We run an assembly plant where pairs of cartons are carried by hand from the store to conveyor docks along a taped route. We want driverless carts to take this over: low guided carts, each carrying two powered roller lanes on a raised deck. We shall run and repair them ourselves.

1. Quantity: 150 carts a year.
2. Load: one carton of up to 50 kg on each lane. Cartons measure 600 x 400 mm and travel with the 600 mm side across the lane.
3. Docks: roller tops 1,020 mm above the floor, within 5 mm; paired lanes 960 mm apart. To someone who faces the cart's nose, all docks are on the right.
4. Transfer: both cartons on or off within 5 seconds. On the move a carton must stay aboard against a push of 250 N.
5. Route: magnetic tape 50 mm wide, bends of 1.2 m radius, ramps of 2 %, and dips or joints of up to 8 mm. Indoors and dry.
6. Speed: at least 0.8 m/s, fully loaded.
7. Size: within 2,250 x 950 mm in plan, everything included.
8. Mass: at most 350 kg empty, for our goods lift.
9. Duty: an eight-hour shift without charging. Our charging points give up to 30 V DC and touch the side away from the docks, about 110 mm above the floor.
10. Breakdown: one person must be able to free a dead cart and push it away, with no more than 150 N at the hand to free it.
11. Repair: our fitters change tyres and batteries with hand tools, leaving the deck in place.
12. Safety: people share the aisles. ISO 3691-4 applies to the cart and EN 619 to the lanes.

The maker should be a general machine builder with machining, fabrication, painting, assembly and electronics, and with regular suppliers of castings, mouldings, gears, springs and drive parts.

---

**What the route asks of one cart**

I size for 450 kg: the 350 kg limit plus two 50 kg cartons. Rolling at 2 % takes 450 x 9.81 x 0.02 = 88 N, and the ramp takes as much again, so the drive must hold 177 N. A tape bend of 1.2 m with the driven wheel 1 m ahead of the rear axle needs a steering angle of 56°. The other hard case is a 250 N push at deck height, which tries to tip a narrow cart.

**A low body with a fixed deck**

All docks have one height, so a lift would add a mechanism and give nothing. The deck stands on eight plain posts, 40 mm across, with roller tops at 1,022 mm. The batteries and drive lie low, under 305 mm.

The body can be a tube frame with panels, or a welded sheet shell. The steered unit sweeps a circle of about 460 mm. A 550 mm body with 40 mm tubes inside its 4 mm skins leaves 462 mm; the shell alone leaves 542 mm. I take the shell, with sides of 4 mm S235 and cross walls of 3 and 4 mm.

Tipping: 250 N at 1,044 mm makes 261 N·m. The empty cart of 320 kg weighs 3,139 N, of which the sprung drive wheel described below carries 1,070 N on the centre line. With the casters turned inward it still resists with at least (3,139 - 1,070) N x 0.19 m = 393 N·m. A cart of 280 kg would reach 319 N·m, only 1.2 times the push, where 1.5 is usual; so the deck keeps its steel. The 393 N·m only just reaches 1.5 and rests on an estimated centre of mass, so the cart must also be shown to stand a pull of 375 N at deck height with its casters inward. A push at a carton's top, 1,182 mm up, makes 296 N·m and leaves only 1.3, so ballast or a wider stance has to be worked out.

**One steered wheel that keeps its grip**

Two fixed driven wheels could steer by their difference in speed, but when one of them meets a dip it loses grip and the cart yaws off the tape. One steered and driven wheel has no such partner. Two casters run ahead of it and two free wheels sit at the rear. On a level floor, with the centre of mass about 950 mm behind the nose and the drive wheel lifted, the casters share about 206 kg. The cartons ride 176 mm toward the docks, which puts about 125 kg of this on one caster, against its 250.

Four springs press the wheel down. Each has a rate of about 7.3 N/mm and is squeezed by 27 mm, which gives 790 N in all and about 1,070 N with the unit's own weight. Travel is ±10 mm. The slide runs on two hardened 25 mm shafts with bushes 150 mm apart. At the drive's peak of 453 N they drag about 130 N, against 1,070 N on the wheel, so it does not jam.

Hanging the wheel directly on a gearbox shaft would be shorter, but puts 1,070 N and every floor joint on a 15 mm shaft. Instead the wheel has its own 20 mm axle in two 6004 bearings, and a chain from the motor beside it.

- Drive: 0.8 N·m x 25 x 0.85 = 17 N·m, or 227 N at the tread, against 177 N needed. At 120 rpm the 150 mm wheel runs at 0.94 m/s.
- Chain: 34 N·m peak on a 38 mm pitch radius pulls about 900 N.
- Steering: turning the 50 mm tyre on the spot takes about 0.6 x 1,070 N x 12.5 mm = 8 N·m. The gearmotor and its 5:1 gear pair give 30 N·m, at 60°/s over ±90°. Two taper roller bearings carry the pivot.

**Freeing a dead cart**

The brake holds when the power is off, so the wheel itself must leave the floor. A cross shaft with two cams lifts the slide by 8 mm. It takes about 22 N·m with friction, or 113 N on a 195 mm lever. A pin locks the lever at both ends.

**Stopping for people**

A safety scanner hangs head down in a slot across the nose, where it sees ahead and to both sides. The spring brake gives 1 N·m x 25 / 0.075 m = 333 N. Down the ramp, without counting on rolling drag, 333 - 88 = 245 N stops 450 kg from the controller's limit of 1 m/s in 0.92 m. With 0.16 m of reaction this all but fills the 1.1 m field, whose length has to be worked out from measured stops. A safety controller chooses the field from speed and steering angle. Three emergency stops act on a separate relay that opens two contactors.

**Two lanes that hold their cartons**

Docks on one side mean one open end per lane, hence one moving stop. Each lane has six 50 mm rollers at 133 mm pitch; one contains its motor and ribbed belts link the others. An outside motor with a chain would be one more drive to guard and tension. Rated torque gives 2.5 / 0.025 = 100 N at the carton, where rolling at 5 % needs 25 N.

A blade swings up at the open end. A steel keeper outside it takes the carton's push near the top. The 250 N then acts 28 mm above the keeper's edge and bends the 30 x 8 mm blade to 22 MPa. Opening takes 1.5 s, and 415 mm of travel at 0.23 m/s takes 1.8 s. Guards close the belts and leave 3 mm round each roller.

The frame under the lanes is 50 x 50 x 2 mm tube. Its longest overhang, 390 mm, carries up to 300 N at the rear bolt on the dock side: 22 MPa and 0.2 mm, if the last post-borne cross tube is taken as fixed.

**Energy and leads**

Mean draw is about 140 W, so eight hours take 1,120 Wh. Two 12 V, 75 Ah gel batteries hold 1,800 Wh. Lithium would be lighter, but gel blocks are simple to replace and their 46 kg lies where it steadies the cart. The charger has its own fuse on the battery's side of the isolator.

Nine leads pass unbroken down the steering pivot's 22 mm bore, so there is no slip ring. A loop above gives slack for turning; below, a steel shield keeps them off the tyre. The drive and steering motors' leads run along the left wall and the bus leads along the right.

**Making 150 a year**

This volume does not repay press tools or moulds. Sheet parts are laser-cut and bent, and the shell, stands and upper frame are welded and then powder coated. Tubes are sawn and drilled, with welded sleeves where bolts would crush them. A weldment this long is never exact, so the drive plate and rear axle stand 2 mm off each wall and slotted shims take up the rest. Bearing seats are bored or ground. The fork's dowel holes are reamed with its mating parts screwed together, and those parts stay a set. Wheels, motors, rollers, bearings, batteries and safety devices are bought.

**Building it and changing a tyre**

The drive module is lowered onto four rests in the coated body and screwed from both sides. Electrics, nose, stands, upper frame and lanes follow. For a new tyre the cart is raised at least 140 mm and four M8 screws let the fork down with wheel, chain and motor; the steering bearings keep their setting. For batteries, the middle cover slides out sideways between the posts.

**Check against the brief**

1. Volume: the processes suit 150 a year. Met.
2. Load: 724 mm of free width for a 600 mm carton; even if two rollers bore all 490 N at their middles, they would see 17 MPa, and the frame sees 22, against 235. Met.
3. Docks: 960 mm apart and open on the right, met. The height is 1,022 mm by drawing and has no adjustment, so welding scatter may add only 3 mm. To be measured; if it adds more, the risers must be lower and stand on shims.
4. Transfer: 3.3 s by calculation, but 4.8 s until the stop is shut again, which leaves little for starting and signals. To be tested. Under 250 N the blade sees 22 of its 235 MPa; the keeper and its screws have yet to be worked out, and the whole stop is to be tested. With the push at a carton's top, the margin against tipping is too small until the cart has ballast or a wider stance.
5. Route: ±90° of steering covers the 56°. An 8 mm dip fits the ±10 mm of travel, but at a ramp's foot the slope adds 3 mm: missed there until the slide can drop further. The four free wheels are unsprung, so one may lift on a twisted floor. If that happens to a loaded cart with its drive wheel released, the other caster carries all 206 kg at the front. That would overload a common one for 150 kg by 37 %, so both are of a heavy kind for 250 kg, a fifth above this estimate. They swing 89 mm, and the sides leave only 2 mm more. To be tested.
6. Speed: 0.94 m/s. Met by calculation.
7. Size: about 2,022 x 847 mm over the sounder, rear stop bracket, end guards and control cabinet, against 2,250 x 950 mm. Met as drawn; the side scanners must stay inside this limit.
8. Mass: 207 kg of made parts and 114 kg of bought ones give 321 kg. Cables, paint and two side scanners could bring it to about 330, which leaves 20 kg for any ballast. To be weighed.
9. Shift: 62 % of the batteries' charge, or 68 % with two side scanners of 6 W, which leaves little for ageing. To be tested. The charging pad takes 30 V and lies on the left, 110 mm above the floor: met.
10. Release: 113 N, met by calculation. Pushing a loaded cart takes 88 N on the level and 177 N up a ramp, and the lifted wheel clears only 8 mm. A ramp's crest takes 3 mm of this, so an 8 mm joint there catches the braked wheel: missed until cams and upper stop allow more lift. To be tested.
11. Repair: met, but a tyre change needs a lift or stands.
12. Safety: missed until scanners watch all that the deck sweeps, and then to be assessed. The deck overhangs the body at the sides and tail, above the scan plane. The scanner's fields must therefore span all that the deck sweeps ahead of the nose, bends included; their width has to be worked out, and so has the way up to a charging point, which reaches 153 mm under the deck's edge and so into a wider field. In bends the flanks and tail also swing sideways where this scanner is blind, so each side needs a scanner of its own, live only in bends, or docks and charging points would stop the cart. Their places, fields and inputs at the safety controller have to be worked out too. Nothing watches behind, so reverse is held to 0.3 m/s. That can still crush someone against a wall, so the cart backs up only while a person at a pendant holds its button; one that overruns a dock waits for help. The button's two contacts go to the safety controller, and the pendant, not in the model yet, needs a 3 m lead, so that its user can stand beside the tail and see behind it. On the lanes the guards leave 3 to 5 mm, where EN 619 allows 5; its other demands have still to be assessed.

I have yet to put the wider fields, the side scanners, the slide's longer drop, the higher wheel lift and the ballast or wider stance into the model that follows. All of these hold up its release.

design.py (build123d, millimetres) builds the pieces and their assembly, and ends with product, the parts list, where each made piece names the folder of its shop programs. Its other words: bodies: what moves as one, the first standing still; joins: how the copies of a body hold; joints: a tree, each at 0 in the pose drawn; stops: copies that meet at the end of a range; couples: gears, screws, belts and cables; followers: pushed along until they touch; rolls: how it runs on the floor; springs: their two ends; cables: drawn only; order: each copy with the way it comes from, and how far; show: about six seconds of the product at work; along: threaded on before the wire is fixed; pushed: stays until it is moved on; carries: the load of its use; yearly: how many are made in a year; spec: the ratings, loads, sizes and flows of such a product; drives: what moves each axis; tools: tool points with their payload; tolerances: datums, sizes and fits that matter, by piece. Part 1 of 5:

FILE: design.py
"""Tape-guided cart with two crosswise roller lanes. x across, y from the nose to the tail, z up."""
import math

from build123d import *


# ---------------------------------------------------------------- body
HALF = 275  # half width
LENGTH = 1650
WALL = 4  # sides, front bulkhead, rear wall and bumper
PARTITION, BUMPER_PLATE_T = 3, 2  # bulkheads and battery floor; the bumper's stiffener
INNER = HALF - WALL
PLAY = 0.3  # beside the bumper's legs, which spring; its screws draw this up
SHIM, SHIM_SIZE = 2, 20  # rigid parts stand this far off each welded wall; shims of 0.5 to 4 take up the weldment's scatter
BOTTOM, TOP = 25, 305
STEP_Y, STEP_TOP = 1140, 274  # the sides step down under the rear stand
CORNER = 18  # inside radius of the nose's corners
NOSE = 165  # depth of the scanner slot
SLOT_LOW, SLOT_HIGH = 135, 200
FASCIA_TOP, CHEEK_X, BAY = 260, 245, 62  # BAY: half width of the scanner bay
LIP_Y, LIP_LOW = 24, 36
BUMPER_LEG, NOTCH, NOTCH_LOW = 80, 64, 87
BUMPER_SCREWS = [(55, 60), (55, 112)]
FASCIA_SCREW_X, FASCIA_SCREW_Z = (134, 212), 236
LAMP_AT = (95, 232)
MARKER_AT = (135, 256)
DECK_SCREW_Y = (235, 385, 535)
CHARGE_AT, CHARGE_WINDOW, CHARGE_SCREWS = (868, 110), (216, 64), (234, 98)
CHARGER_AT, CHARGER_SCREWS = (1061, 168), (66, 188)
HEAT_AT, HEAT_WINDOW, HEAT_SCREWS, HEAT_PLATE = (1270, 195), (184, 100), (208, 118), (232, 136, 6)
ISOLATOR_AT, ISOLATOR_SCREWS, ISOLATOR_SCREW_Z = (1206, 96), 52, 62
BULKHEAD_Y, BULKHEAD_FLANGE, BULKHEAD_GAP = (739, STEP_Y), 38, 175  # rear faces
BULKHEAD_WAYS = [(side * 172, z) for side in (-1, 1) for z in (165, 225)]
NOSE_WAYS, BOX_WAY, BOX_HOLE = [(-170, 236), (0, 215)], (170, 256), 32
TAIL_WAY = (0, 235)
BIG_WAY, SMALL_WAY, BUTTON_HOLE = 40, 25, 22.3
FRONT_FLANGE_Y = 210
LEDGE_W, LEDGE_T, LEDGE_WINDOW = 100, 8, (50, 260)
REST, REST_Y = (20, 80), (260, 590)  # four rests that the drive plate is lowered on
PAN_T, PAN_Y, WELL_X, WELL_TOP = 1.5, 1400, 188, 162  # floor and wheel wells of the electrics bay
COVER_Y, COVER_T, COVER_SCREW_X, COVER_SCREW_IN = 563, 2, 215, 24
HATCH_HALF, HATCH_T, HATCH_SCREWS = 193, 2, (364, 420)
BOW_L, BOW_H, BOW_D, BOW_Y = 100, 30, 10, STEP_Y + 50  # handle of the rear cover, below the deck's edge
REAR_MID = (STEP_Y + LENGTH - WALL) / 2
REAR_SPAN = LENGTH - WALL - STEP_Y

# ---------------------------------------------------------------- nose and tail
CONSOLE_T, CONSOLE_SLOPE, CONSOLE_KNEE, CONSOLE_TOP, CONSOLE_END = 2, 12, 170, 297, 213
CONSOLE_FLANGE = (118, 248, 222)  # from x, to x, down to z
CONSOLE_SCREWS = [(-200, 192), (200, 192)]
DISPLAY_AT, DISPLAY_SIZE, DISPLAY_CUT, DISPLAY_SCREWS = (-178, -88), (156, 132), (124, 112), (142, 100)
STOP_AT, START_AT, KEY_AT, SCAN_PLUG_AT = (228, -125), (172, -122), (208, -55), (-84, -80)
RESET_AT, PENDANT_AT = (130, -55), (85, -55)
MAST_T, MAST_HALF, MAST_Y, MAST_SHELF, MAST_TOP, MAST_FOOT = 5, 58, 38, 277, 455, 235
MAST_SCREWS = [(x, 247) for x in (-48, -24, 24, 48)]
MAST_WAY, MAST_HOLE = (0, 135), 20
SCANNER_Y, SCANNER_H, SCANNER_SCREWS, SCANNER_SCREW_Y = 52, 174, (56, 32), 80
SOUNDER_LOW, SOUNDER_SCREWS, SOUNDER_SCREW_Z = 290, (84, 110), 378
SOUNDER_SEAM, SOUNDER_DOT = 66, (43, 30)
TAIL_T, TAIL_HALF, TAIL_LOW, TAIL_TOP, TAIL_OUT = 3, 113, 200, 322, 140
TAIL_SCREWS, RADIO_Y, RADIO_SCREWS, RADIO_H = (160, 40), 74, (180, 80), 54
BEACON_Y = 88

# ---------------------------------------------------------------- electrics
BATTERY, BATTERY_Y = (260, 170, 210), (840, 1010)
BATTERY_POST = (95, 55)
TRAY_T, TRAY_HALF, TRAY_H = 2, (136, 176), 32
STRAP_T, STRAP_W, STRAP_HALF, STRAP_FOOT, STRAP_SCREW_X = 2, 40, 140, 168, 156
PAD = (240, 30, 4)  # foam under each strap, squeezed from 6 mm
LINER, LINER_Z = (140, 20, 4), 19  # the same foam on the walls of the tray takes up the scatter of the cases
PANEL_T, PANEL_HALF, PANEL_Z, PANEL_FLANGE = 6, 145, 103, 42
PANEL_SCREWS = [(-100, 132), (100, 132)]
PANEL_FEET, PANEL_GAP = [(-100, 1620), (100, 1620)], 6  # its rear end lies free of the wall, screwed down through slots
CHARGE_FUSE_AT, FUSE_AT, BLOCK_AT = (-85, 1177), (-85, 1215), (-85, 1400)
CONTACTORS_AT = [(-85, 1315), (-85, 1262)]
PRECHARGE_AT, LANE_FUSE_AT, BOARD_AT, RELAY_AT = (65, 1177), (65, 1225), (65, 1330), (65, 1540)
EARS, RELAY_W = 90, 68  # fixing holes of the fuses, contactors and relay
CONTROLLER_AT, CONTROLLER_W, CONTROLLER_EARS = (-68, 1540), 112, 130
BOARD, BOARD_HOLES, STANDOFF = (100, 160, 1.6), (90, 150), 10
BOARD_PLUGS = {"supply": (-42, -58), "motors": (-42, -32), "outputs": (-42, 25), "inputs": (42, 33), "bus": (42, -19), "link": (42, -48), "steering": (-14, 65), "radio": (18, 62)}
DRIVER_Y, DRIVER_EARS = (-45, 45), 112
TAG_SCREWS = [(-25, 60), (25, 60)]
NOSE_BOX, NOSE_BOX_EARS, NOSE_SOCKETS, SOCKET_PITCH = (165, 221), 172, 7, 22  # under the console, with its sockets forward

# ---------------------------------------------------------------- running gear
WHEEL_D, WHEEL_W, AXLE_D = 150, 50, 20
AXLE_Z = WHEEL_D / 2
STEER_Y, WHEELBASE = 500, 1000
REAR_Y = STEER_Y + WHEELBASE
REAR_HUB, AXLE_PLATE, AXLE_SCREWS, AXLE_SCREW_Z = 60, (120, 56, 10), 88, 90
CASTER_X, CASTER_Y, CASTER_H, CASTER_D, CASTER_TRAIL, CASTER_HOLES = 180, 262, 128, 100, 38, (60, 80)
BEAM_T, BEAM_HALF, BEAM_H, BEAM_WINDOW = 5, 72, 46, (240, 90)
PLATE_T, PLATE_Y, PLATE_TOP, PLATE_HALF = 20, (215, 636), 297, INNER - SHIM  # drive plate
PLATE_LOW, PLATE_THREAD = PLATE_TOP - PLATE_T, 18
GUIDES, GUIDE_D, GUIDE_L, GUIDE_WASHER, TRAVEL = (250, 224), 16, 80, 3, 10
SLIDE_Z, SLIDE_T, SLIDE_SIZE = PLATE_LOW - GUIDE_WASHER - GUIDE_L + TRAVEL, 8, (330, 270)
SLIDE_TOP = SLIDE_Z + SLIDE_T
# The slide runs on two hardened shafts, in bushes 150 apart: at the drive's peak of 453 N they drag about 130 N, against 1070 N on the wheel
SHAFT_AT, SHAFT_D, SHAFT_L = (238, -95), 25, 255
GUIDE_BUSH = (28, 20, 35, 1.5)  # seat, its depth, flange and its thickness
SLEEVE_D, SLEEVE_BORE, SLEEVE_Z, SLEEVE_COLLAR, SLEEVE_NUT = 35, 27, (55, 226), (44, 6), (50, 11)
SPRING_D, SPRING_WIRE, SPRING_COILS, SPRING_FREE, SPRING_SEAT = 35, 3.5, 6.5, 94, 2
SPRING_L = PLATE_LOW - SLIDE_TOP + SPRING_SEAT
CAM_Y, CAM_Z, CAM_SHAFT_D, CAM_BASE, CAM_LIFT, CAM_T = -49, 236, 16, 13, 8, 12
CAM_THROW = TRAVEL + CAM_LIFT  # the noses point to the wheel, and take up 1150 N with 22 N m: about 115 N at the handle
CAM_REACH = CAM_BASE + CAM_THROW
LIFT_T, LIFT_ARCH, LIFT_LEG = 10, (-18, 36), 14
CAM_X = SLIDE_SIZE[0] / 2 - LIFT_T / 2
HANGER_T, HANGER_SCREWS, HANGER_EAR, HANGER_LOW, BUSH_D = 12, 50, 12, 13, 18
HANGER_X = CAM_X + CAM_T / 2 + 1.2 + HANGER_T / 2
CAM_SHAFT_X, HUB_X, HUB_D, HUB_PIN_X, PIN_D = (-183, 268), 244, 26, 256, 5
LEVER_X, LEVER_T, LEVER_L, LOCK_R, LIMIT_R = HALF + 9, 12, 195, 70, 50
GRIP_D, GRIP_L, GRIP_THREAD = 23, 80, 10
STOP_PIN_D, STOP_PIN_PLAY = 10, 0.75
MODULE, GEAR_TEETH, PINION_TEETH, BACKLASH = 2, 90, 18, 0.1
MESH = MODULE * (GEAR_TEETH + PINION_TEETH) / 2
GEAR_Z, GEAR_W, GEAR_PCD, GEAR_SCREWS, GEAR_WINDOWS = 180, 16, 100, 6, (140, 22)
PINION_Z, PINION_HUB, PINION_HUB_D, PINION_W = 172, 9, 28, 17
HOUSING_D, HOUSING_FLANGE, HOUSING_TOP = 70, 118, 244
TAPER = (30, 55, 17, 13)  # 32006: bore, outside, width, width of the cup
LOW_BEARING_Z, HIGH_BEARING_Z, SEAL_D = 188, 225, 40
PIVOT_BORE, PIVOT_FLANGE, PIVOT_FLANGE_T, PIVOT_SCREWS, PIVOT_DOWEL_X, PIVOT_TOP = 22, 78, 10, (49, 31), 27, 253
CAP_H, CAP_T, CAP_GRIP, CAP_WAY = 16, 3, 6, 32
HOLDER_Z, HOLDER_T, HOLDER_Y = 160, 8, (-152, 217)
HOLDER_TOP = HOLDER_Z + HOLDER_T
# The fork is screwed on from below, and comes down with wheel, chain and motor for a new tyre
FORK_X, FORK_T, FORK_HALF, FORK_WAIST, FORK_EAR, FORK_LOW, FORK_SCREW_Y, FORK_DOWEL_Y = 32, 15, 65, 34, 62, 36, 50, 20
FORK_MID = FORK_X + FORK_T / 2
BALL = (20, 42, 12)  # 6004: bore, outside, width
FIXED_SEAT, FLOATING_SEAT = (BALL[1] - 0.02, BALL[2]), (BALL[1] + 0.01, BALL[2] + 1.5)  # bore and depth: N7 on the motor's side, H7 on the other
RETAINER, RETAINER_PCD = (37, 64, 2), 54
SPACER_L, SPACER_D, SPACER_BORE, SPROCKET_L, SPROCKET_T = 7, 26, 20.2, 25, 5.3
END_WASHER, LOCK_WASHER = 4, 2.5
SPROCKET_X = -(FORK_X + BALL[2] + SPACER_L)
CHAIN_X = SPROCKET_X - SPROCKET_L + SPROCKET_T / 2
CHAIN_PITCH, CHAIN_ROLLER, CHAIN_LINKS, WHEEL_TEETH, MOTOR_TEETH = 9.525, 6.35, 48, 25, 15  # 06B-1
MOTOR_Y = 132.5  # the centre distance of this chain when new
TAKE_UP = (-2, 7)  # the motor slides in to fit the chain, and out until that has worn 3 % longer
MOTOR_PILOT, MOTOR_HOLES, MOTOR_SHAFT, MOTOR_KEY = 40, 72, 15, (5, 9.8)
WHEEL_KEY, SPROCKET_KEY, KEY_W, KEY_DEPTH = 32, 20, 6, 3.5  # DIN 6885 A
STEER_PILOT, STEER_HOLES, STEER_BOX_L, STEER_SHAFT, STEER_KEY = 42, 66, 48, 12, (4, 7.8)  # the pinion passes the hole of the pilot
POT_SHAFT = 6
STOP_PIN_R, STOP_PIN_PAST = 142, 6  # two fixed pins stand this many degrees past the steering's ends, and meet a third at 92
SERVICE_HALF, SERVICE_Y = 75, -40  # opening over the pivot, under the deck cover
CABLE_SLOT, SADDLE_Y, SADDLE, SADDLE_WAY, SADDLE_SCREWS = (30, 124), 68, (48, 10, 13), (19, 10.5), 36
CABLE_SLOT_R, CABLE_SLOT_CHAMFER = 6, 1  # the leads pass the slot's lower edge on their way to the clamps
SHIELD_T, SHIELD_TOP, SHIELD_Y = 1.5, 155, (28, 52, 76)  # between the leads and the tyre
GUARD_T, GUARD_POST, GUARD_IN, GUARD_Y, GUARD_TOP, GUARD_SCREWS = 1.5, 45, -53, (-52, 176), 142, [(0, 55), (MOTOR_Y, -38)]
GUARD_X = -FORK_X - FORK_T - GUARD_POST - GUARD_T
SENSOR_T, SENSOR_HALF, SENSOR_FLANGE, SENSOR_LOW, SENSOR_SCREW_X, SENSOR_SCREW_IN = 3, 40, 28, 28, 28, 18

# ---------------------------------------------------------------- stands and upper frame
POST_D, POST_WALL, POST_X = 40, 2, 246
STAND_Y, POST_PITCH = (425, 1420), (170, 220)
FOOT_T, FOOT_END = 5, 560
FOOT_SCREWS = [(side * 200, y) for side in (-1, 1) for y in (275, 520)]
DECK_WAY = (120, 290)
RAIL_W, RAIL_H, RAIL_WALL = 80, 40, 3
REAR_FOOT, REAR_FOOT_X, REAR_FOOT_SCREWS = (62, 360), 244, 320
HEAD_Z, HEAD_T, HEAD_SIZE = 788, 5, (550, 340)
RISER_X, RISER_H, RISER_L, RISER_SCREWS = 125, RAIL_H, 280, 220
TUBE, TUBE_WALL, VENT, FRAME_X, FRAME_Y = 50, 2, 4.5, 295, (70, 1890)
FRAME_Z = HEAD_Z + HEAD_T + RISER_H
CRUSH_WALL, CRUSH_GAP = 2.5, 0.1  # sleeves that keep a bolt from crushing its tube, and their play for welding
CRUSH_D = {6: 12, 8: 14, 10: 16}
RIVET_NUT_D, RIVET_NUT_HEAD = 6, 0.5  # M4
EARTH_X, EARTH_Y, EARTH_Z = -157, 106, 12  # the earthing screws in the front cross tube and the long tubes, above their middle
EARTH_NUT_D, EARTH_NUT_HEAD = 9, 1.5  # M6
CROSS_Y = [185, *(y + d for y in STAND_Y for d in (-60, 60)), 1775]
CABINET, CABINET_Z, CABINET_T, LID_H = (134, 250, 330), 548, 1.5, 16
CABINET_X = POST_X + POST_D / 2
CABINET_BOLTS, LID_SCREWS, CABINET_WAY = 256, (226, 306), 122
CABINET_STOP = (CABINET[1] / 2, 60, 75)  # in the wall that faces the tail, inside the lanes' outline

# ---------------------------------------------------------------- lanes
LANE_Y, LANE_HALF, LANE_END = (500, 1460), 425, 390
LANE_Z = FRAME_Z + TUBE
LANE_T, LANE_H, LANE_FLANGE, FLANGE_HOLE = 3, 180, 38, 23
WEB_Y = LANE_HALF - LANE_FLANGE
LANE_IN = WEB_Y - LANE_T
ROLLERS, ROLLER_PITCH, ROLLER_D, ROLLER_Z, MOTOR_ROLLER, HEX = 6, 133, 50, 114, 3, 11
ROLLER_X = [(k - (ROLLERS - 1) / 2) * ROLLER_PITCH for k in range(ROLLERS)]
ROLLER_TOP = LANE_Z + ROLLER_Z + ROLLER_D / 2
BELT_D, BELT_T, BELT_W, BELT_Y = 43, 2.2, 7, (368, 356)
BELT_HEAD = BELT_Y[1] - 8  # the ribbed head begins here, and takes both belts
BELT_GUARD_T, BELT_GUARD_W, BELT_GUARD_Z, BELT_GUARD_SCREWS = 2, 44, (142, 172), [(x, 160) for x in (-266, 0, 266)]
BELT_GUARD_LEAD, BELT_GUARD_TIP = 75, 24  # a lead-in of 15 degrees at the open end, which still covers the last belt
NIP_T, NIP_GAP, NIP_Y, NIP_Z = 2, 3, 43, (50, 74, 137)  # 3 mm round each roller and 5 under the belt guard, where EN 619 allows 5
NIP_FLANGE, NIP_SCREWS, BELT_WAY_Z = 246, [(x, 58) for x in (-200, 0, 200)], 34  # the motor roller's lead passes below
FILLER_T, FILLER_FOOT, FILLER_TAB_H, FILLER_SCREW = 2, 62, 50, (-342, 36)
FILLER_LIP, FILLER_WINDOW = 34.5, (310, 80)  # leaves 3.6 mm at the first roller
END_GUARD_T, END_SCREW_Z = 2, (55, 135)
TORQUE_PLATE, TORQUE_SCREWS = (60, 56, 2.5), 38
CARD_X, CARD_Z, CARD_EARS = -240, 62, 170
CLIP_X, CLIP_Z, CLIP_EYE, WEB_WAY, WEB_HOLE = (100, 228), 55, (14, 8), (-228, 106), 12
TIE_X, TIE_Z, TIE_TAB, TIE_FOOT, TIE_SCREW_X, TIE_SCREW_Z = 372, (7, 85, 133), 118, 25, (272, 345), 53
TIE_LIP, TIE_TONGUE = 16, 19.5  # leave 3.5 mm at the last roller and 4 at its head
STOP_Z, STOP_T, STOP_L, STOP_TAIL, STOP_W, STOP_FLAT = 57, 8, 125, 42, 30, 3.1
STOP_SENSORS, STOP_SENSOR_EARS = [(-12, STOP_Z - 33), (-95, STOP_Z - 12)], 32  # one sees the tail of the shut blade, the other the open blade
KEEPER_T, KEEPER_GAP, KEEPER_SPACER, KEEPER_TOP, STOP_PAD_T = 4, 12, 12, 76, 3
KEEPER_SIDE = (STOP_W + KEEPER_SPACER) / 2 + 0.1
KEEPER_BOLTS = [(KEEPER_SIDE, 61), (-55, -KEEPER_SIDE)]  # their spacers bound the blade's swing
STOP_X = TIE_X + KEEPER_GAP - STOP_T - 0.5
STOP_MOTOR_HOLES = [(y, z) for y in (-13, 35) for z in (-15, 15)]
OPTIC_Y, OPTIC_EARS, HUB_Y, HUB_EARS, EYE_EARS = 180, 60, -200, 130, 44
GUIDE_H = 55
BEAM_X, BEAM_Z, REFLECTOR = STOP_X + 6, 32, (40, 40, 1)  # the beam passes outside a parked carton, over the blades, to the reflector's middle
EDGE_SIZE, EDGE_PITCH, EDGE_Y = (20, 32, 12), 25.4, 6
AIM_T, AIM_W, AIM_Y, AIM_FOOT, AIM_PIVOT, AIM_ARM = 2.5, 28, 23, 58, 20, 30
AIM_SWING = 4  # degrees each way, in both planes: 120 mm at the reflector
STATION_X, STATION_Z, STATION_HOLES, STATION_T = -295, 1160, (40, 54), 4
STATION_BOX, STATION_COLLAR, STATION_ENTRY = (68, 68, 53), 11, 17
STATION_OUT = 89  # behind the rail: the mushroom ends at the rail's inner face, 82 mm clear of the furthest carton
STATION_SCREW_X, STATION_SCREW_Z, STATION_SHELF = (-365, -275), 32, 53  # from the rail's foot
COUPLING_AT, COUPLING_WAY, COUPLING_L = (-280, 524, 815), (1, -1, 0), 84
CARTON = (400, 600, 160)

LEAD_IN = 0.5  # chamfer at the mouth of a fit
CLEAR = {3: 3.4, 4: 4.5, 5: 5.5, 6: 6.6, 8: 9, 10: 11}
PITCH = {3: 0.5, 4: 0.7, 5: 0.8, 6: 1, 8: 1.25, 10: 1.5, 12: 1.75}
CAP_HEAD = {3: 5.5, 4: 7, 5: 8.5, 6: 10, 8: 13, 10: 16}
BUTTON_HEAD = {3: 5.7, 4: 7.6, 5: 9.5, 6: 10.5, 8: 14, 10: 17.5}
KEY_SIZE = {3: 2, 4: 2.5, 5: 3, 6: 4, 8: 5, 10: 6}
FLANGE_NUT = {4: (7, 4.6, 10), 5: (8, 5, 11.8), 6: (10, 6, 14.2), 8: (13, 8, 17.9), 10: (15, 10, 21.8)}
CLINCH = {4: (5.4, 7.9, 2), 6: (8.7, 11, 4)}  # hole, body, height
UP, DOWN, LEFT, RIGHT, FRONT, BACK = (0, 0, 1), (0, 0, -1), (-1, 0, 0), (1, 0, 0), (0, -1, 0), (0, 1, 0)
SIDES = (-1, 1)
CUT = Mode.SUBTRACT
ON = (Align.CENTER, Align.CENTER, Align.MIN)


# ================================================================ features
def facing(point, way, across=None):
    """A place whose z axis points along way."""
    return Location(Plane(origin=point, x_dir=across or (BACK if abs(way[0]) > 0.9 else RIGHT), z_dir=way))


def grid(middle, apart):
    """The four corners of a hole pattern."""
    return [(middle[0] + i * apart[0] / 2, middle[1] + j * apart[1] / 2) for i in SIDES for j in SIDES]


def ring(diameter, count, start=0):
    return [(diameter / 2 * math.cos(a), diameter / 2 * math.sin(a)) for a in (math.radians(start + 360 * k / count) for k in range(count))]


def block(x, y, z, mode=Mode.ADD):
    """A box between two values on each axis."""
    with Locations((sum(x) / 2, sum(y) / 2, sum(z) / 2)):
        Box(*(abs(b - a) for a, b in (x, y, z)), mode=mode)


def boss(d, length, points, way=UP, mode=Mode.ADD):
    with Locations(*[facing(p, way) for p in points]):
        Cylinder(d / 2, length, align=ON, mode=mode)


def holes(d, depth, points, way=UP):
    boss(d, depth, points, way, CUT)


def lead_ins(d, points, way=DOWN):
    with Locations(*[facing(p, way) for p in points]):
        Cone(d / 2 + LEAD_IN, d / 2, LEAD_IN, align=ON, mode=CUT)


def blind_threads(d, depth, points, way):
    """Tapped holes, drilled three pitches deeper."""
    holes(d, depth, points, way)
    holes(round(d - PITCH[d] + 0.01, 1), depth + 3 * PITCH[d], points, way)


def outline(plane, points, radius=0):
    with BuildSketch(plane) as shape:
        with BuildLine():
            Polyline(*points, close=True)
        make_face()
        if radius:
            fillet(shape.vertices(), radius)
    return shape.sketch


def bent(plane, points, t, radius=None):
    """The section of a bent sheet, t thick, that lies to the left of a line through the points."""
    line = [Vector(p) for p in points]
    ways = [(b - a).normalized() for a, b in zip(line, line[1:])]
    lefts = [Vector(-w.Y, w.X) for w in (ways[0], *ways, ways[-1])]
    other = [p + (a + b) * (t / (1 + a.dot(b))) for p, a, b in zip(line, lefts, lefts[1:])]
    with BuildSketch(plane) as section:
        Polygon(*line, *other[::-1], align=None)
        for k in range(1, len(line) - 1):
            corners = (other[k], line[k]) if ways[k - 1].cross(ways[k]).Z > 0 else (line[k], other[k])
            for corner, r in zip(corners, (radius or t, (radius or t) + t)):
                fillet(section.vertices().sort_by_distance(corner)[0], r)
    return section.sketch


def turned(profile):
    """A solid about z from its half section, as (radius, z)."""
    with BuildPart() as part:
        revolve(outline(Plane.XZ, profile), Axis.Z)
    return part.part


def box_tube(plane, width, height, wall):
    with BuildSketch(plane) as section:
        RectangleRounded(width, height, 2 * wall)
        RectangleRounded(width - 2 * wall, height - 2 * wall, wall, mode=CUT)
    return section.sketch


def gear_outline(plane, teeth):
    """Involute teeth, 20 degrees, with a tooth on +x."""
    pitch = MODULE * teeth / 2
    base, root, tip = pitch * math.cos(math.radians(20)), pitch - 1.25 * MODULE, pitch + MODULE
    involute = lambda r: math.sqrt(r * r / base / base - 1) - math.acos(base / r)
    half = lambda r: (math.pi * MODULE / 2 - BACKLASH) / (2 * pitch) + involute(pitch) - involute(max(r, base))
    start = max(base, root)
    radii = [start + (tip - start) * f for f in ((0, 0.5, 1) if root > base else (0, 0.12, 0.35, 0.65, 1))]
    polar = lambda r, a: (r * math.cos(a), r * math.sin(a))
    step = 2 * math.pi / teeth
    with BuildLine() as tooth:
        for side in SIDES:
            if root < base:
                Line(polar(root, side * half(root)), polar(base, side * half(base)))
            for n in range(0, len(radii) - 1, 2):
                ThreePointArc(*[polar(r, side * half(r)) for r in radii[n:n + 3]])
        ThreePointArc(polar(tip, -half(tip)), polar(tip, 0), polar(tip, half(tip)))
        ThreePointArc(polar(root, half(root)), polar(root, step / 2), polar(root, step - half(root)))
    return plane * Face(Wire([edge.rotate(Axis.Z, 360 * k / teeth) for k in range(teeth) for edge in tooth.edges()]))


# ================================================================ body
LEFT_SCREWS = {"Charge screw": grid(CHARGE_AT, CHARGE_SCREWS), "Charger screw": grid(CHARGER_AT, CHARGER_SCREWS), "Heat plate screw": grid(HEAT_AT, HEAT_SCREWS),
               "Isolator screw": [(ISOLATOR_AT[0] + s * ISOLATOR_SCREWS / 2, ISOLATOR_SCREW_Z) for s in SIDES]}
DECK_SCREWS = [(y, PLATE_LOW + PLATE_T / 2) for y in DECK_SCREW_Y]
REAR_SCREWS = [(REAR_Y + s * AXLE_SCREWS / 2, AXLE_SCREW_Z) for s in SIDES]
COVER_SCREWS = [(s * COVER_SCREW_X, y - COVER_SCREW_IN) for s in SIDES for y in BULKHEAD_Y]
TAIL_HOLES = grid(TAIL_WAY, TAIL_SCREWS)
BATTERY_MID = sum(BATTERY_Y) / 2
LINERS = [(s * (TRAY_HALF[0] - TRAY_T), y, -s * 90) for s in SIDES for y in BATTERY_Y] + [(0, BATTERY_MID + s * (TRAY_HALF[1] - TRAY_T), 90 - s * 90) for s in SIDES]
STRAP_SCREWS = [(s * STRAP_SCREW_X, y) for s in SIDES for y in BATTERY_Y]


def side_wall(side):
    """What both sides share: the cheek wraps round the nose and forms half of the fascia."""
    line = [(side * HALF, LENGTH), (side * HALF, 0), (side * BAY, 0)]
    with BuildPart() as wall:
        extrude(bent(Plane.XY.offset(BOTTOM), line[::-side], WALL, CORNER), TOP - BOTTOM)
        slot = [(0, BOTTOM), (NOSE, BOTTOM), (LIP_Y, LIP_LOW), (LIP_Y, SLOT_LOW), (NOSE, SLOT_LOW), (NOSE, SLOT_HIGH), (0, SLOT_HIGH)]
        extrude(outline(Plane.YZ, slot), HALF, both=True, mode=CUT)
        block((-HALF, HALF), (STEP_Y, LENGTH), (STEP_TOP, TOP), CUT)
        block((-CHEEK_X, CHEEK_X), (0, WALL), (FASCIA_TOP, TOP), CUT)
        holes(CLEAR[6], WALL, [(side * x, 0, FASCIA_SCREW_Z) for x in FASCIA_SCREW_X], BACK)
        for d, places in ((CLEAR[5], BUMPER_SCREWS), (CLEAR[8], DECK_SCREWS + REAR_SCREWS), (12.5, [MARKER_AT])):
            holes(d, WALL, [(side * INNER, *p) for p in places], (side, 0, 0))
    return wall.part


def make_left_side():
    with BuildPart() as side:
        add(side_wall(-1))
        with BuildSketch(Plane.YZ.offset(-HALF)):
            for middle, size in ((CHARGE_AT, CHARGE_WINDOW), (HEAT_AT, HEAT_WINDOW)):
                with Locations(middle):
                    RectangleRounded(*size, 4)
            with Locations(ISOLATOR_AT):
                SlotOverall(52, 16, rotation=90)
            with Locations(*sum(LEFT_SCREWS.values(), [])):
                Circle(CLEAR[5] / 2)
        extrude(amount=WALL, mode=CUT)
    return side.part


def make_right_side():
    with BuildPart() as side:
        add(side_wall(1))
        holes(BUTTON_HOLE, WALL, [(LAMP_AT[0], 0, LAMP_AT[1])], BACK)
        y = STEER_Y + CAM_Y  # release hub and the two places of its lock pin
        holes(HUB_D + 2, WALL, [(INNER, y, CAM_Z)], RIGHT)
        holes(6 + 2 * STOP_PIN_PLAY, WALL, [(INNER, y - LOCK_R, CAM_Z), (INNER, y, CAM_Z - LOCK_R)], RIGHT)
        with BuildSketch(Plane.YZ.offset(INNER)):  # limits the lever to a quarter turn
            short = math.degrees((STOP_PIN_PLAY - 0.1) / LIMIT_R)
            SlotArc(Edge.make_circle(LIMIT_R, Plane((y, CAM_Z, 0)), 180 + short, 270 - short), STOP_PIN_D + 2 * STOP_PIN_PLAY)
        extrude(amount=WALL, mode=CUT)
    return side.part


def make_front_bulkhead():
    top = CONSOLE_TOP - CONSOLE_T
    with BuildPart() as wall:
        extrude(bent(Plane.YZ, [(FRONT_FLANGE_Y - NOSE, top), (0, top), (0, BOTTOM)], WALL), INNER, both=True)
        holes(SMALL_WAY, WALL, [(x, 0, z) for x, z in NOSE_WAYS], BACK)
        holes(BOX_HOLE, WALL, [(BOX_WAY[0], 0, BOX_WAY[1])], BACK)
        holes(4, WALL, [(x, 0, z) for x, z in MAST_SCREWS], BACK)
        holes(CLEAR[5], WALL, [(x, 0, z) for x, z in TAG_SCREWS], BACK)
        holes(3, WALL, [(NOSE_BOX[0] + s * NOSE_BOX_EARS / 2, 0, NOSE_BOX[1]) for s in SIDES], BACK)
        holes(4, WALL, [(x, y - NOSE, top) for x, y in CONSOLE_SCREWS], DOWN)
    return wall.part


def make_bulkhead():
    with BuildPart() as wall:
        extrude(bent(Plane.YZ, [(0, BOTTOM), (0, TOP), (-BULKHEAD_FLANGE, TOP)], PARTITION), INNER, both=True)
        block((-BULKHEAD_GAP, BULKHEAD_GAP), (-BULKHEAD_FLANGE, 0), (TOP - 3 * PARTITION, TOP), CUT)  # batteries and drive unit pass between the flanges
        block((6 - BULKHEAD_GAP, BULKHEAD_GAP - 6), (-PARTITION, 0), (TOP - 3 * PARTITION, TOP))
        holes(BIG_WAY, PARTITION, [(x, 0, z) for x, z in BULKHEAD_WAYS], FRONT)
        holes(CLEAR[4], PARTITION, [(x, 0, z) for x, z in PANEL_SCREWS], FRONT)
        holes(4, PARTITION, [(s * COVER_SCREW_X, -COVER_SCREW_IN, TOP) for s in SIDES], DOWN)
        with BuildSketch(Plane.XZ):
            with Locations((0, 208)):
                RectangleRounded(250, 116, 30)
        extrude(amount=PARTITION, mode=CUT)
    return wall.part


def make_rear_wall():
    with BuildPart() as wall:
        with BuildSketch(Plane.XZ):
            with Locations((0, (BOTTOM + STEP_TOP) / 2)):
                Rectangle(2 * INNER, STEP_TOP - BOTTOM)
            for d, places in ((SMALL_WAY, [TAIL_WAY]), (4, TAIL_HOLES)):
                with Locations(*places):
                    Circle(d / 2, mode=CUT)
        extrude(amount=WALL)
    return wall.part


def make_battery_floor():
    with BuildPart() as floor:
        block((-INNER, INNER), (BULKHEAD_Y[0] - BATTERY_MID, STEP_Y - PARTITION - BATTERY_MID), (0, PARTITION))
        holes(4, PARTITION, [(x, y - BATTERY_MID, 0) for x, y in STRAP_SCREWS])
        with BuildSketch():  # the tray closes these
            with GridLocations(1, BATTERY[1], 1, 2):
                RectangleRounded(200, 120, 20)
        extrude(amount=PARTITION, mode=CUT)
    return floor.part


WELL_LOW = PANEL_Z - PANEL_T


def make_rear_floor():
    """Closes the electrics bay from below, and rises to the wheel cover."""
    with BuildPart() as floor:
        extrude(bent(Plane.YZ, [(STEP_Y, BOTTOM), (PAN_Y, BOTTOM), (PAN_Y, WELL_TOP)], PAN_T), INNER, both=True)
        block((-WELL_X, WELL_X), (PAN_Y - PAN_T, PAN_Y), (WELL_LOW, WELL_TOP), CUT)
    return floor.part


def make_wheel_cover():
    """Keeps the rear wheels and their axle out of the electrics bay, and carries the control plate."""
    half = [(INNER, WELL_TOP), (WELL_X, WELL_TOP), (WELL_X, WELL_LOW)]
    with BuildPart() as cover:
        extrude(bent(Plane.XZ.offset(WALL - LENGTH), half + [(-x, z) for x, z in half[::-1]], PAN_T), LENGTH - WALL - PAN_Y)
        holes(CLINCH[6][0], PAN_T, [(*p, WELL_LOW) for p in PANEL_FEET], DOWN)
    return cover.part


def make_plate_rest():
    with BuildPart() as rest:
        Box(*REST, LEDGE_T, align=ON)
    return rest.part


def make_ledge():
    """Doubler under a foot rail; the origin lies on the side wall."""
    with BuildPart() as ledge:
        block((-LEDGE_W, 0), (-REAR_SPAN / 2, REAR_SPAN / 2), (-LEDGE_T / 2, LEDGE_T / 2))
        with Locations(*[(REAR_FOOT_X - INNER, STAND_Y[1] - REAR_MID + s * REAR_FOOT_SCREWS / 2) for s in SIDES]):
            Hole(8 / 2)
        with Locations(*[(HATCH_SCREWS[0] / 2 - INNER, s * HATCH_SCREWS[1] / 2) for s in SIDES]):
            Hole(4 / 2)
        with BuildSketch():  # the rail closes this
            with Locations((RAIL_X - INNER, STAND_Y[1] - REAR_MID)):
                RectangleRounded(*LEDGE_WINDOW, 12)
        extrude(amount=LEDGE_T, both=True, mode=CUT)
    return ledge.part


def make_caster_beam():
    with BuildPart() as beam:
        extrude(bent(Plane.YZ, [(-BEAM_HALF, BEAM_H), (-BEAM_HALF, 0), (BEAM_HALF, 0), (BEAM_HALF, BEAM_H)], BEAM_T, 6), INNER, both=True)
        holes(CLEAR[8], BEAM_T, [(*p, 0) for s in SIDES for p in grid((s * CASTER_X, 0), CASTER_HOLES)])
        with BuildSketch():
            RectangleRounded(*BEAM_WINDOW, 20)
        extrude(amount=BEAM_T, mode=CUT)
    return beam.part


def console_z(y):
    return CONSOLE_TOP - (CONSOLE_KNEE - y) * math.tan(math.radians(CONSOLE_SLOPE))


def make_bay_wall():
    under = CONSOLE_T + 2
    with BuildPart() as wall:
        extrude(outline(Plane.YZ, [(WALL, SLOT_HIGH), (NOSE, SLOT_HIGH), (NOSE, console_z(NOSE) - under), (WALL, console_z(WALL) - under)]), WALL / 2, both=True)
    return wall.part


def make_nose_floor():
    with BuildPart() as floor:
        with BuildSketch() as plan:
            Polygon((BAY + WALL, WALL), (INNER, WALL), (INNER, NOSE), (BAY + WALL, NOSE), align=None)
            fillet(plan.vertices().sort_by_distance((INNER, 0))[0], CORNER + 1)
        extrude(amount=WALL / 2, both=True)
    return floor.part


def make_bumper():
    half = INNER - PLAY
    with BuildPart() as bumper:
        extrude(bent(Plane.XY.offset(LIP_LOW), [(-half, BUMPER_LEG), (-half, 0), (half, 0), (half, BUMPER_LEG)], WALL, CORNER), SLOT_LOW - LIP_LOW)
        block((-NOTCH, NOTCH), (0, WALL), (NOTCH_LOW, SLOT_LOW), CUT)
        holes(CLEAR[5], 2 * HALF, [(-HALF, *p) for p in BUMPER_SCREWS], RIGHT)
    return bumper.part


def make_bumper_plate():
    half = INNER - PLAY - WALL
    with BuildPart() as plate:
        with BuildSketch() as plan:
            Polygon((-half, WALL), (half, WALL), (half, NOSE - 10), (-half, NOSE - 10), align=None)
            fillet(plan.vertices().group_by(Axis.Y)[0], CORNER + 1)
        extrude(amount=-BUMPER_PLATE_T)
    return plate.part


def make_deck_cover():
    with BuildPart() as cover:
        with BuildSketch():
            RectangleRounded(2 * HALF, STEP_Y - COVER_Y, 4, align=(Align.CENTER, Align.MIN))
            RectangleRounded(2 * SERVICE_HALF + 20, 2 * (COVER_Y - STEER_Y - SERVICE_Y + 10), 20)  # tongue over the pivot
        extrude(amount=COVER_T)
        holes(CLEAR[4], COVER_T, [(x, y - COVER_Y, 0) for x, y in COVER_SCREWS])
    return cover.part


BOW_SCREWS = [(s * BOW_L / 2, 0) for s in SIDES]


def make_rear_cover():
    with BuildPart() as cover:
        with BuildSketch():
            RectangleRounded(2 * HATCH_HALF, REAR_SPAN - 2, 4)
            with GridLocations(*HATCH_SCREWS, 2, 2):
                Circle(CLEAR[4] / 2, mode=CUT)
            with Locations(*[(x, BOW_Y - REAR_MID) for x, _ in BOW_SCREWS]):
                Circle(CLEAR[5] / 2, mode=CUT)
        extrude(amount=HATCH_T)
    return cover.part


CONSOLE = Pos(0, CONSOLE_KNEE, CONSOLE_TOP) * Rot(CONSOLE_SLOPE, 0, 0)  # the sloped face


def make_console():
    half, near, far = INNER - 1, CONSOLE_FLANGE[0], CONSOLE_FLANGE[1]
    line = [(CONSOLE_END, CONSOLE_TOP), (CONSOLE_KNEE, CONSOLE_TOP), (WALL, console_z(WALL)), (WALL, CONSOLE_FLANGE[2])]
    edge, clip = WALL + 6 - CONSOLE_KNEE, WALL + 24 - CONSOLE_KNEE
    with BuildPart() as console:
        extrude(bent(Plane.YZ, line, CONSOLE_T), half, both=True)
        for s in SIDES:  # the flange stops short of the lamp and of the rounded corner
            extrude(outline(Plane(CONSOLE), [(0, -200), (s * near, -200), (s * near, edge), (s * BAY, edge), (s * BAY, -12), (0, -12)]), 60, both=True, mode=CUT)
            extrude(outline(Plane(CONSOLE), [(s * far, -200), (s * half, -200), (s * half, clip), (s * far, edge)]), 60, both=True, mode=CUT)
        with BuildSketch(Plane(CONSOLE)):
            with Locations(DISPLAY_AT):
                RectangleRounded(*DISPLAY_CUT, 2)
            with Locations(*grid(DISPLAY_AT, DISPLAY_SCREWS)):
                Circle(CLEAR[4] / 2)
            with Locations(STOP_AT, START_AT, KEY_AT, RESET_AT):
                Circle(BUTTON_HOLE / 2)
            with Locations(PENDANT_AT, SCAN_PLUG_AT):
                Circle(16.3 / 2)
        extrude(amount=-CONSOLE_T, mode=CUT)
        holes(CLINCH[6][0], CONSOLE_T, [(s * x, WALL, FASCIA_SCREW_Z) for s in SIDES for x in FASCIA_SCREW_X], BACK)
        holes(CLEAR[4], CONSOLE_T, [(*p, CONSOLE_TOP) for p in CONSOLE_SCREWS], DOWN)
    return console.part


SCANNER_HOLES = grid((0, SCANNER_SCREW_Y), SCANNER_SCREWS)
SOUNDER_HOLES = grid((0, SOUNDER_SCREW_Z), SOUNDER_SCREWS)


def make_mast_bracket():
    """Carries the scanner under its shelf and the sounder on its upright."""
    line = [(NOSE, MAST_FOOT), (NOSE, MAST_SHELF), (MAST_Y + MAST_T, MAST_SHELF), (MAST_Y + MAST_T, MAST_TOP)]
    with BuildPart() as bracket:
        extrude(bent(Plane.YZ, line, MAST_T), MAST_HALF, both=True)
        holes(CLEAR[4], MAST_T, [(x, NOSE, z) for x, z in MAST_SCREWS], FRONT)
        holes(CLEAR[5], MAST_T, [(*p, MAST_SHELF) for p in SCANNER_HOLES], DOWN)
        holes(MAST_HOLE, MAST_T, [(*MAST_WAY, MAST_SHELF)], DOWN)
        holes(CLEAR[5], MAST_T, [(x, MAST_Y, z) for x, z in SOUNDER_HOLES], BACK)
        holes(MAST_HOLE, MAST_T, [(0, MAST_Y, SOUNDER_SCREW_Z - 40)], BACK)
    return bracket.part


RADIO_HOLES = grid((0, RADIO_Y), RADIO_SCREWS)


def make_tail_bracket():
    with BuildPart() as bracket:
        extrude(bent(Plane.YZ, [(TAIL_OUT, TAIL_TOP), (0, TAIL_TOP), (0, TAIL_LOW)], TAIL_T), TAIL_HALF, both=True)
        holes(CLEAR[4], TAIL_T, [(x, 0, z) for x, z in TAIL_HOLES], BACK)
        holes(SMALL_WAY + 9, TAIL_T, [(TAIL_WAY[0], 0, TAIL_WAY[1])], BACK)
        holes(CLEAR[5], TAIL_T, [(*p, TAIL_TOP) for p in RADIO_HOLES], DOWN)
        holes(BIG_WAY, TAIL_T, [(0, RADIO_Y + 4, TAIL_TOP)], DOWN)
    return bracket.part


def make_heat_plate():
    """Closes the side opening, and cools the two motor drivers."""
    with BuildPart() as plate:
        with BuildSketch():
            RectangleRounded(*HEAT_PLATE[:2], 4)
            with GridLocations(*HEAT_SCREWS, 2, 2):
                Circle(5 / 2, mode=CUT)
            with GridLocations(DRIVER_Y[1] - DRIVER_Y[0], DRIVER_EARS, 2, 2):
                Circle(4 / 2, mode=CUT)
        extrude(amount=HEAT_PLATE[2])
    return plate.part


def make_battery_tray():
    (x, y), relief = TRAY_HALF, 3 * TRAY_T
    with BuildPart() as tray:
        extrude(bent(Plane.XZ, [(-x, TRAY_H), (-x, 0), (x, 0), (x, TRAY_H)], TRAY_T), y - relief, both=True)
        extrude(bent(Plane.YZ, [(-y, TRAY_H), (-y, 0), (y, 0), (y, TRAY_H)], TRAY_T), x - relief, both=True)
    return tray.part


def make_battery_strap():
    top = TRAY_T + BATTERY[2] + PAD[2]
    half = [(STRAP_HALF - STRAP_T, top), (STRAP_HALF - STRAP_T, 0), (STRAP_FOOT, 0)]
    with BuildPart() as strap:
        extrude(bent(Plane.XZ, [(-x, z) for x, z in half[::-1]] + half, STRAP_T), STRAP_W / 2, both=True)
        holes(CLEAR[4], STRAP_T, [(s * STRAP_SCREW_X, 0, 0) for s in SIDES])
    return strap.part


SWITCHGEAR = {"Fuse holder": [FUSE_AT], "Charge fuse": [CHARGE_FUSE_AT], "Lane fuse": [LANE_FUSE_AT], "Fuse block": [BLOCK_AT], "Contactor": CONTACTORS_AT,
              "Precharge unit": [PRECHARGE_AT], "Safety relay": [RELAY_AT], "Safety controller": [CONTROLLER_AT]}
GEAR_HOLES = [(x + s * (CONTROLLER_EARS if (x, y) == CONTROLLER_AT else EARS) / 2, y) for places in SWITCHGEAR.values() for x, y in places for s in SIDES]


def make_control_plate():
    half = REAR_SPAN / 2
    with BuildPart() as plate:
        extrude(bent(Plane.YZ, [(-half, PANEL_FLANGE), (-half, -PANEL_T), (half - PANEL_GAP, -PANEL_T)], PANEL_T, 1.5 * PANEL_T), PANEL_HALF, both=True)
        holes(4, PANEL_T, [(x, -half, z - PANEL_Z) for x, z in PANEL_SCREWS], BACK)
        holes(4, PANEL_T, [(x, y - REAR_MID, 0) for x, y in GEAR_HOLES], DOWN)
        holes(3, PANEL_T, [(x, y - REAR_MID, 0) for x, y in grid(BOARD_AT, BOARD_HOLES)], DOWN)
        with BuildSketch():
            with Locations(*[(x, y - REAR_MID) for x, y in PANEL_FEET]):
                SlotCenterToCenter(PANEL_GAP, CLEAR[6], rotation=90)
        extrude(amount=-PANEL_T, mode=CUT)
    return plate.part


def make_controller_board():
    with BuildPart() as board:
        with BuildSketch():
            Rectangle(*BOARD[:2])
            with GridLocations(*BOARD_HOLES, 2, 2):
                Circle(3.2 / 2, mode=CUT)
        extrude(amount=BOARD[2])
    return board.part


# ================================================================ rear axle
REAR_HALF = INNER - SHIM
REAR_SHOULDER = REAR_HALF - AXLE_PLATE[2] - REAR_HUB
REAR_AXLE_END = [(0, REAR_HALF - 1), (AXLE_D / 2 - 1, REAR_HALF - 1), (AXLE_D / 2 - 0.02, REAR_HALF - 2), (AXLE_D / 2 - 0.02, REAR_SHOULDER), (12.5, REAR_SHOULDER)]


def make_rear_axle():
    return turned([(r, -z) for r, z in REAR_AXLE_END] + REAR_AXLE_END[::-1])


def make_axle_plate():
    with BuildPart() as plate:
        with BuildSketch():
            with Locations((0, (AXLE_SCREW_Z - AXLE_Z) / 2)):
                RectangleRounded(*AXLE_PLATE[:2], 8)
            Circle(AXLE_D / 2, mode=CUT)
            with Locations(*[(s * AXLE_SCREWS / 2, AXLE_SCREW_Z - AXLE_Z) for s in SIDES]):
                Circle(8 / 2, mode=CUT)
        extrude(amount=AXLE_PLATE[2] / 2, both=True)
        lead_ins(AXLE_D, [(0, 0, AXLE_PLATE[2] / 2)])
    return plate.part


# ================================================================ suspension and wheel release; origins on the steering axis
GUIDE_PLACES = grid((0, 0), GUIDES)  # the springs' rods, whose heads are the lower stop
SHAFT_PLACES = [(s * SHAFT_AT[0], SHAFT_AT[1]) for s in SIDES]
SHAFT_SEAT = SHAFT_D - 0.06  # the shafts are pressed into the drive plate
HANGER_HOLES = [(s * HANGER_X, CAM_Y + k * HANGER_SCREWS / 2) for s in SIDES for k in SIDES]
STOP_PINS = [(s * STOP_PIN_R * math.cos(math.radians(STOP_PIN_PAST)), -STOP_PIN_R * math.sin(math.radians(STOP_PIN_PAST))) for s in SIDES]


def make_drive_plate():
    front, back = (y - STEER_Y for y in PLATE_Y)
    with BuildPart() as plate:
        with BuildSketch():
            with Locations((0, (front + back) / 2)):
                Rectangle(2 * PLATE_HALF, back - front)
            with Locations((0, back)):  # way of the cables, and to the pivot nut
                RectangleRounded(2 * SERVICE_HALF, 2 * (back - SERVICE_Y), 20, mode=CUT)
            for size, places in (((340, 116), [(0, -197)]), ((180, 64), [(0, -92)]), ((86, 80), [(-197, 80), (197, 80)])):
                with Locations(*places):
                    RectangleRounded(*size, 20, mode=CUT)
            with Locations(*SHAFT_PLACES):
                Circle(SHAFT_SEAT / 2, mode=CUT)
            with Locations(*[(x, y - STEER_Y) for x, y in FOOT_SCREWS]):
                Circle(10 / 2, mode=CUT)
            with Locations(*GUIDE_PLACES):
                Circle(12 / 2, mode=CUT)
            with Locations(*HANGER_HOLES):
                Circle(6 / 2, mode=CUT)
        extrude(amount=PLATE_T)
        lead_ins(SHAFT_SEAT, [(*p, 0) for p in SHAFT_PLACES], UP)
        for s in SIDES:
            blind_threads(8, PLATE_THREAD, [(s * PLATE_HALF, y - STEER_Y, PLATE_T / 2) for y in DECK_SCREW_Y], (-s, 0, 0))
    return plate.part


SPRING_POCKET, ROD_HOLE = SPRING_D + 1, GUIDE_D + 3


def make_slide_plate():
    """Two arms reach out to the guide sleeves, which find their places on the shafts before their nuts are tightened."""
    (x, y), notch, tip = (size / 2 for size in SLIDE_SIZE), 85, SHAFT_AT[0] + 24
    half = [(notch, -notch), (notch, -y), (tip, -y), (tip, SHAFT_AT[1] + 25), (x + 25, -36), (x, -36), (x, y), (notch, y), (notch, notch)]
    with BuildPart() as plate:
        extrude(outline(Plane.XY, half + [(-x, y) for x, y in half[::-1]], 8), SLIDE_T)
        for d, places in ((HOUSING_D, [(0, 0)]), (SLEEVE_D + 0.5, SHAFT_PLACES), (ROD_HOLE, GUIDE_PLACES), (8, ring(GEAR_PCD, GEAR_SCREWS)), (STOP_PIN_D, STOP_PINS),
                          (12, [*HANGER_HOLES[::2], (-CAM_X, CAM_Y)])):  # the last let a driver and a punch through
            holes(d, SLIDE_T, [(*p, 0) for p in places])
        holes(SPRING_POCKET, SPRING_SEAT, [(*p, SLIDE_T) for p in GUIDE_PLACES], DOWN)
        lead_ins(HOUSING_D, [(0, 0, 0)], UP)
    return plate.part


def make_lift_plate():
    """An arch over a cam; its top is the suspension's upper stop."""
    (a, b), under, top = LIFT_ARCH, CAM_Z + CAM_BASE + TRAVEL - SLIDE_TOP, PLATE_LOW - TRAVEL - SLIDE_TOP
    with BuildPart() as plate:
        with BuildSketch(Plane.YZ) as arch:
            Polygon((a - LIFT_LEG, 0), (a, 0), (a, under), (b, under), (b, 0), (b + LIFT_LEG, 0), (b + LIFT_LEG, top), (a - LIFT_LEG, top), align=None)
            fillet([v for v in arch.vertices() if v.Y > 0], 5)
        extrude(amount=LIFT_T / 2, both=True)
    return plate.part


SLEEVE_R, COLLAR_R, COLLAR_Z, BUSH_R = SLEEVE_D / 2, SLEEVE_COLLAR[0] / 2, SLIDE_Z - SLEEVE_COLLAR[1], GUIDE_BUSH[0] / 2

SLEEVE_UPPER = [(SLEEVE_R - 1, SLEEVE_Z[1]), (SLEEVE_R, SLEEVE_Z[1] - 1), (SLEEVE_R, SLIDE_Z), (COLLAR_R, SLIDE_Z)]
SLEEVE_LOWER = [(SLEEVE_R - 0.5, SLEEVE_Z[0]), (SLEEVE_R, SLEEVE_Z[0] + 0.5), (SLEEVE_R, COLLAR_Z), (COLLAR_R, COLLAR_Z)]
SLEEVE_SEATS = [[(BUSH_R + LEAD_IN, z), (BUSH_R, z + s * LEAD_IN), (BUSH_R, z + s * (GUIDE_BUSH[1] + 1)), (SLEEVE_BORE / 2, z + s * (GUIDE_BUSH[1] + 1))] for z, s in zip(SLEEVE_Z, (1, -1))]


def make_guide_sleeve():
    """A bush in each end, and a thread M35 x 1.5 above the collar."""
    return turned(SLEEVE_UPPER + SLEEVE_LOWER[::-1] + SLEEVE_SEATS[0] + SLEEVE_SEATS[1][::-1])


def make_spring():
    with BuildPart() as spring:
        Cylinder(SPRING_D / 2, SPRING_L, align=ON)
        Hole(SPRING_D / 2 - SPRING_WIRE)
    return spring.part


CAM_PINS = (-CAM_X, CAM_X, HUB_PIN_X)


def make_cam_shaft():
    """Bright bar, h9."""
    with BuildPart() as shaft:
        boss(CAM_SHAFT_D, CAM_SHAFT_X[1] - CAM_SHAFT_X[0], [(0, 0, CAM_SHAFT_X[0])])
        chamfer(shaft.edges().filter_by(GeomType.CIRCLE), 1)
        holes(PIN_D, CAM_SHAFT_D, [(0, -CAM_SHAFT_D / 2, z) for z in CAM_PINS], BACK)
    return shaft.part


SHAFT_BORE = CAM_SHAFT_D + 0.05


def make_lift_cam():
    with BuildPart() as cam:
        with BuildSketch():
            with Locations((-CAM_THROW / 2, 0)):
                SlotCenterToCenter(CAM_THROW, 2 * CAM_BASE)
            Circle(SHAFT_BORE / 2, mode=CUT)
        extrude(amount=CAM_T / 2, both=True)
        lead_ins(SHAFT_BORE, [(0, 0, CAM_T / 2)])
        holes(PIN_D, 4 * CAM_BASE, [(0, -2 * CAM_BASE, 0)], BACK)
    return cam.part


def make_cam_hanger():
    top, ear = PLATE_LOW - CAM_Z, HANGER_SCREWS / 2 + 7  # the ears pass the guide shaft
    with BuildPart() as hanger:
        half = [(16, -HANGER_LOW), (16, top - HANGER_EAR), (ear, top - HANGER_EAR), (ear, top)]
        extrude(outline(Plane.XY, half + [(-x, y) for x, y in half[::-1]], 3), HANGER_T / 2, both=True)
        Hole(BUSH_D / 2)
        lead_ins(BUSH_D, [(0, 0, HANGER_T / 2)])
        holes(CLEAR[6], HANGER_EAR, [(s * HANGER_SCREWS / 2, top, 0) for s in SIDES], FRONT)
    return hanger.part


HUB_L, HUB_SPIGOT = LEVER_X - HUB_X, 20
HUB_PROFILE = [(SHAFT_BORE / 2, LEAD_IN), (SHAFT_BORE / 2 + LEAD_IN, 0), (HUB_D / 2 - 1, 0), (HUB_D / 2, 1), (HUB_D / 2, HUB_L), (HUB_SPIGOT / 2, HUB_L), (HUB_SPIGOT / 2, HUB_L + LEVER_T), (SHAFT_BORE / 2, HUB_L + LEVER_T)]


def make_lever_hub():
    with BuildPart() as hub:
        add(turned(HUB_PROFILE))
        holes(PIN_D, HUB_D, [(0, -HUB_D / 2, HUB_PIN_X - HUB_X)], BACK)
    return hub.part
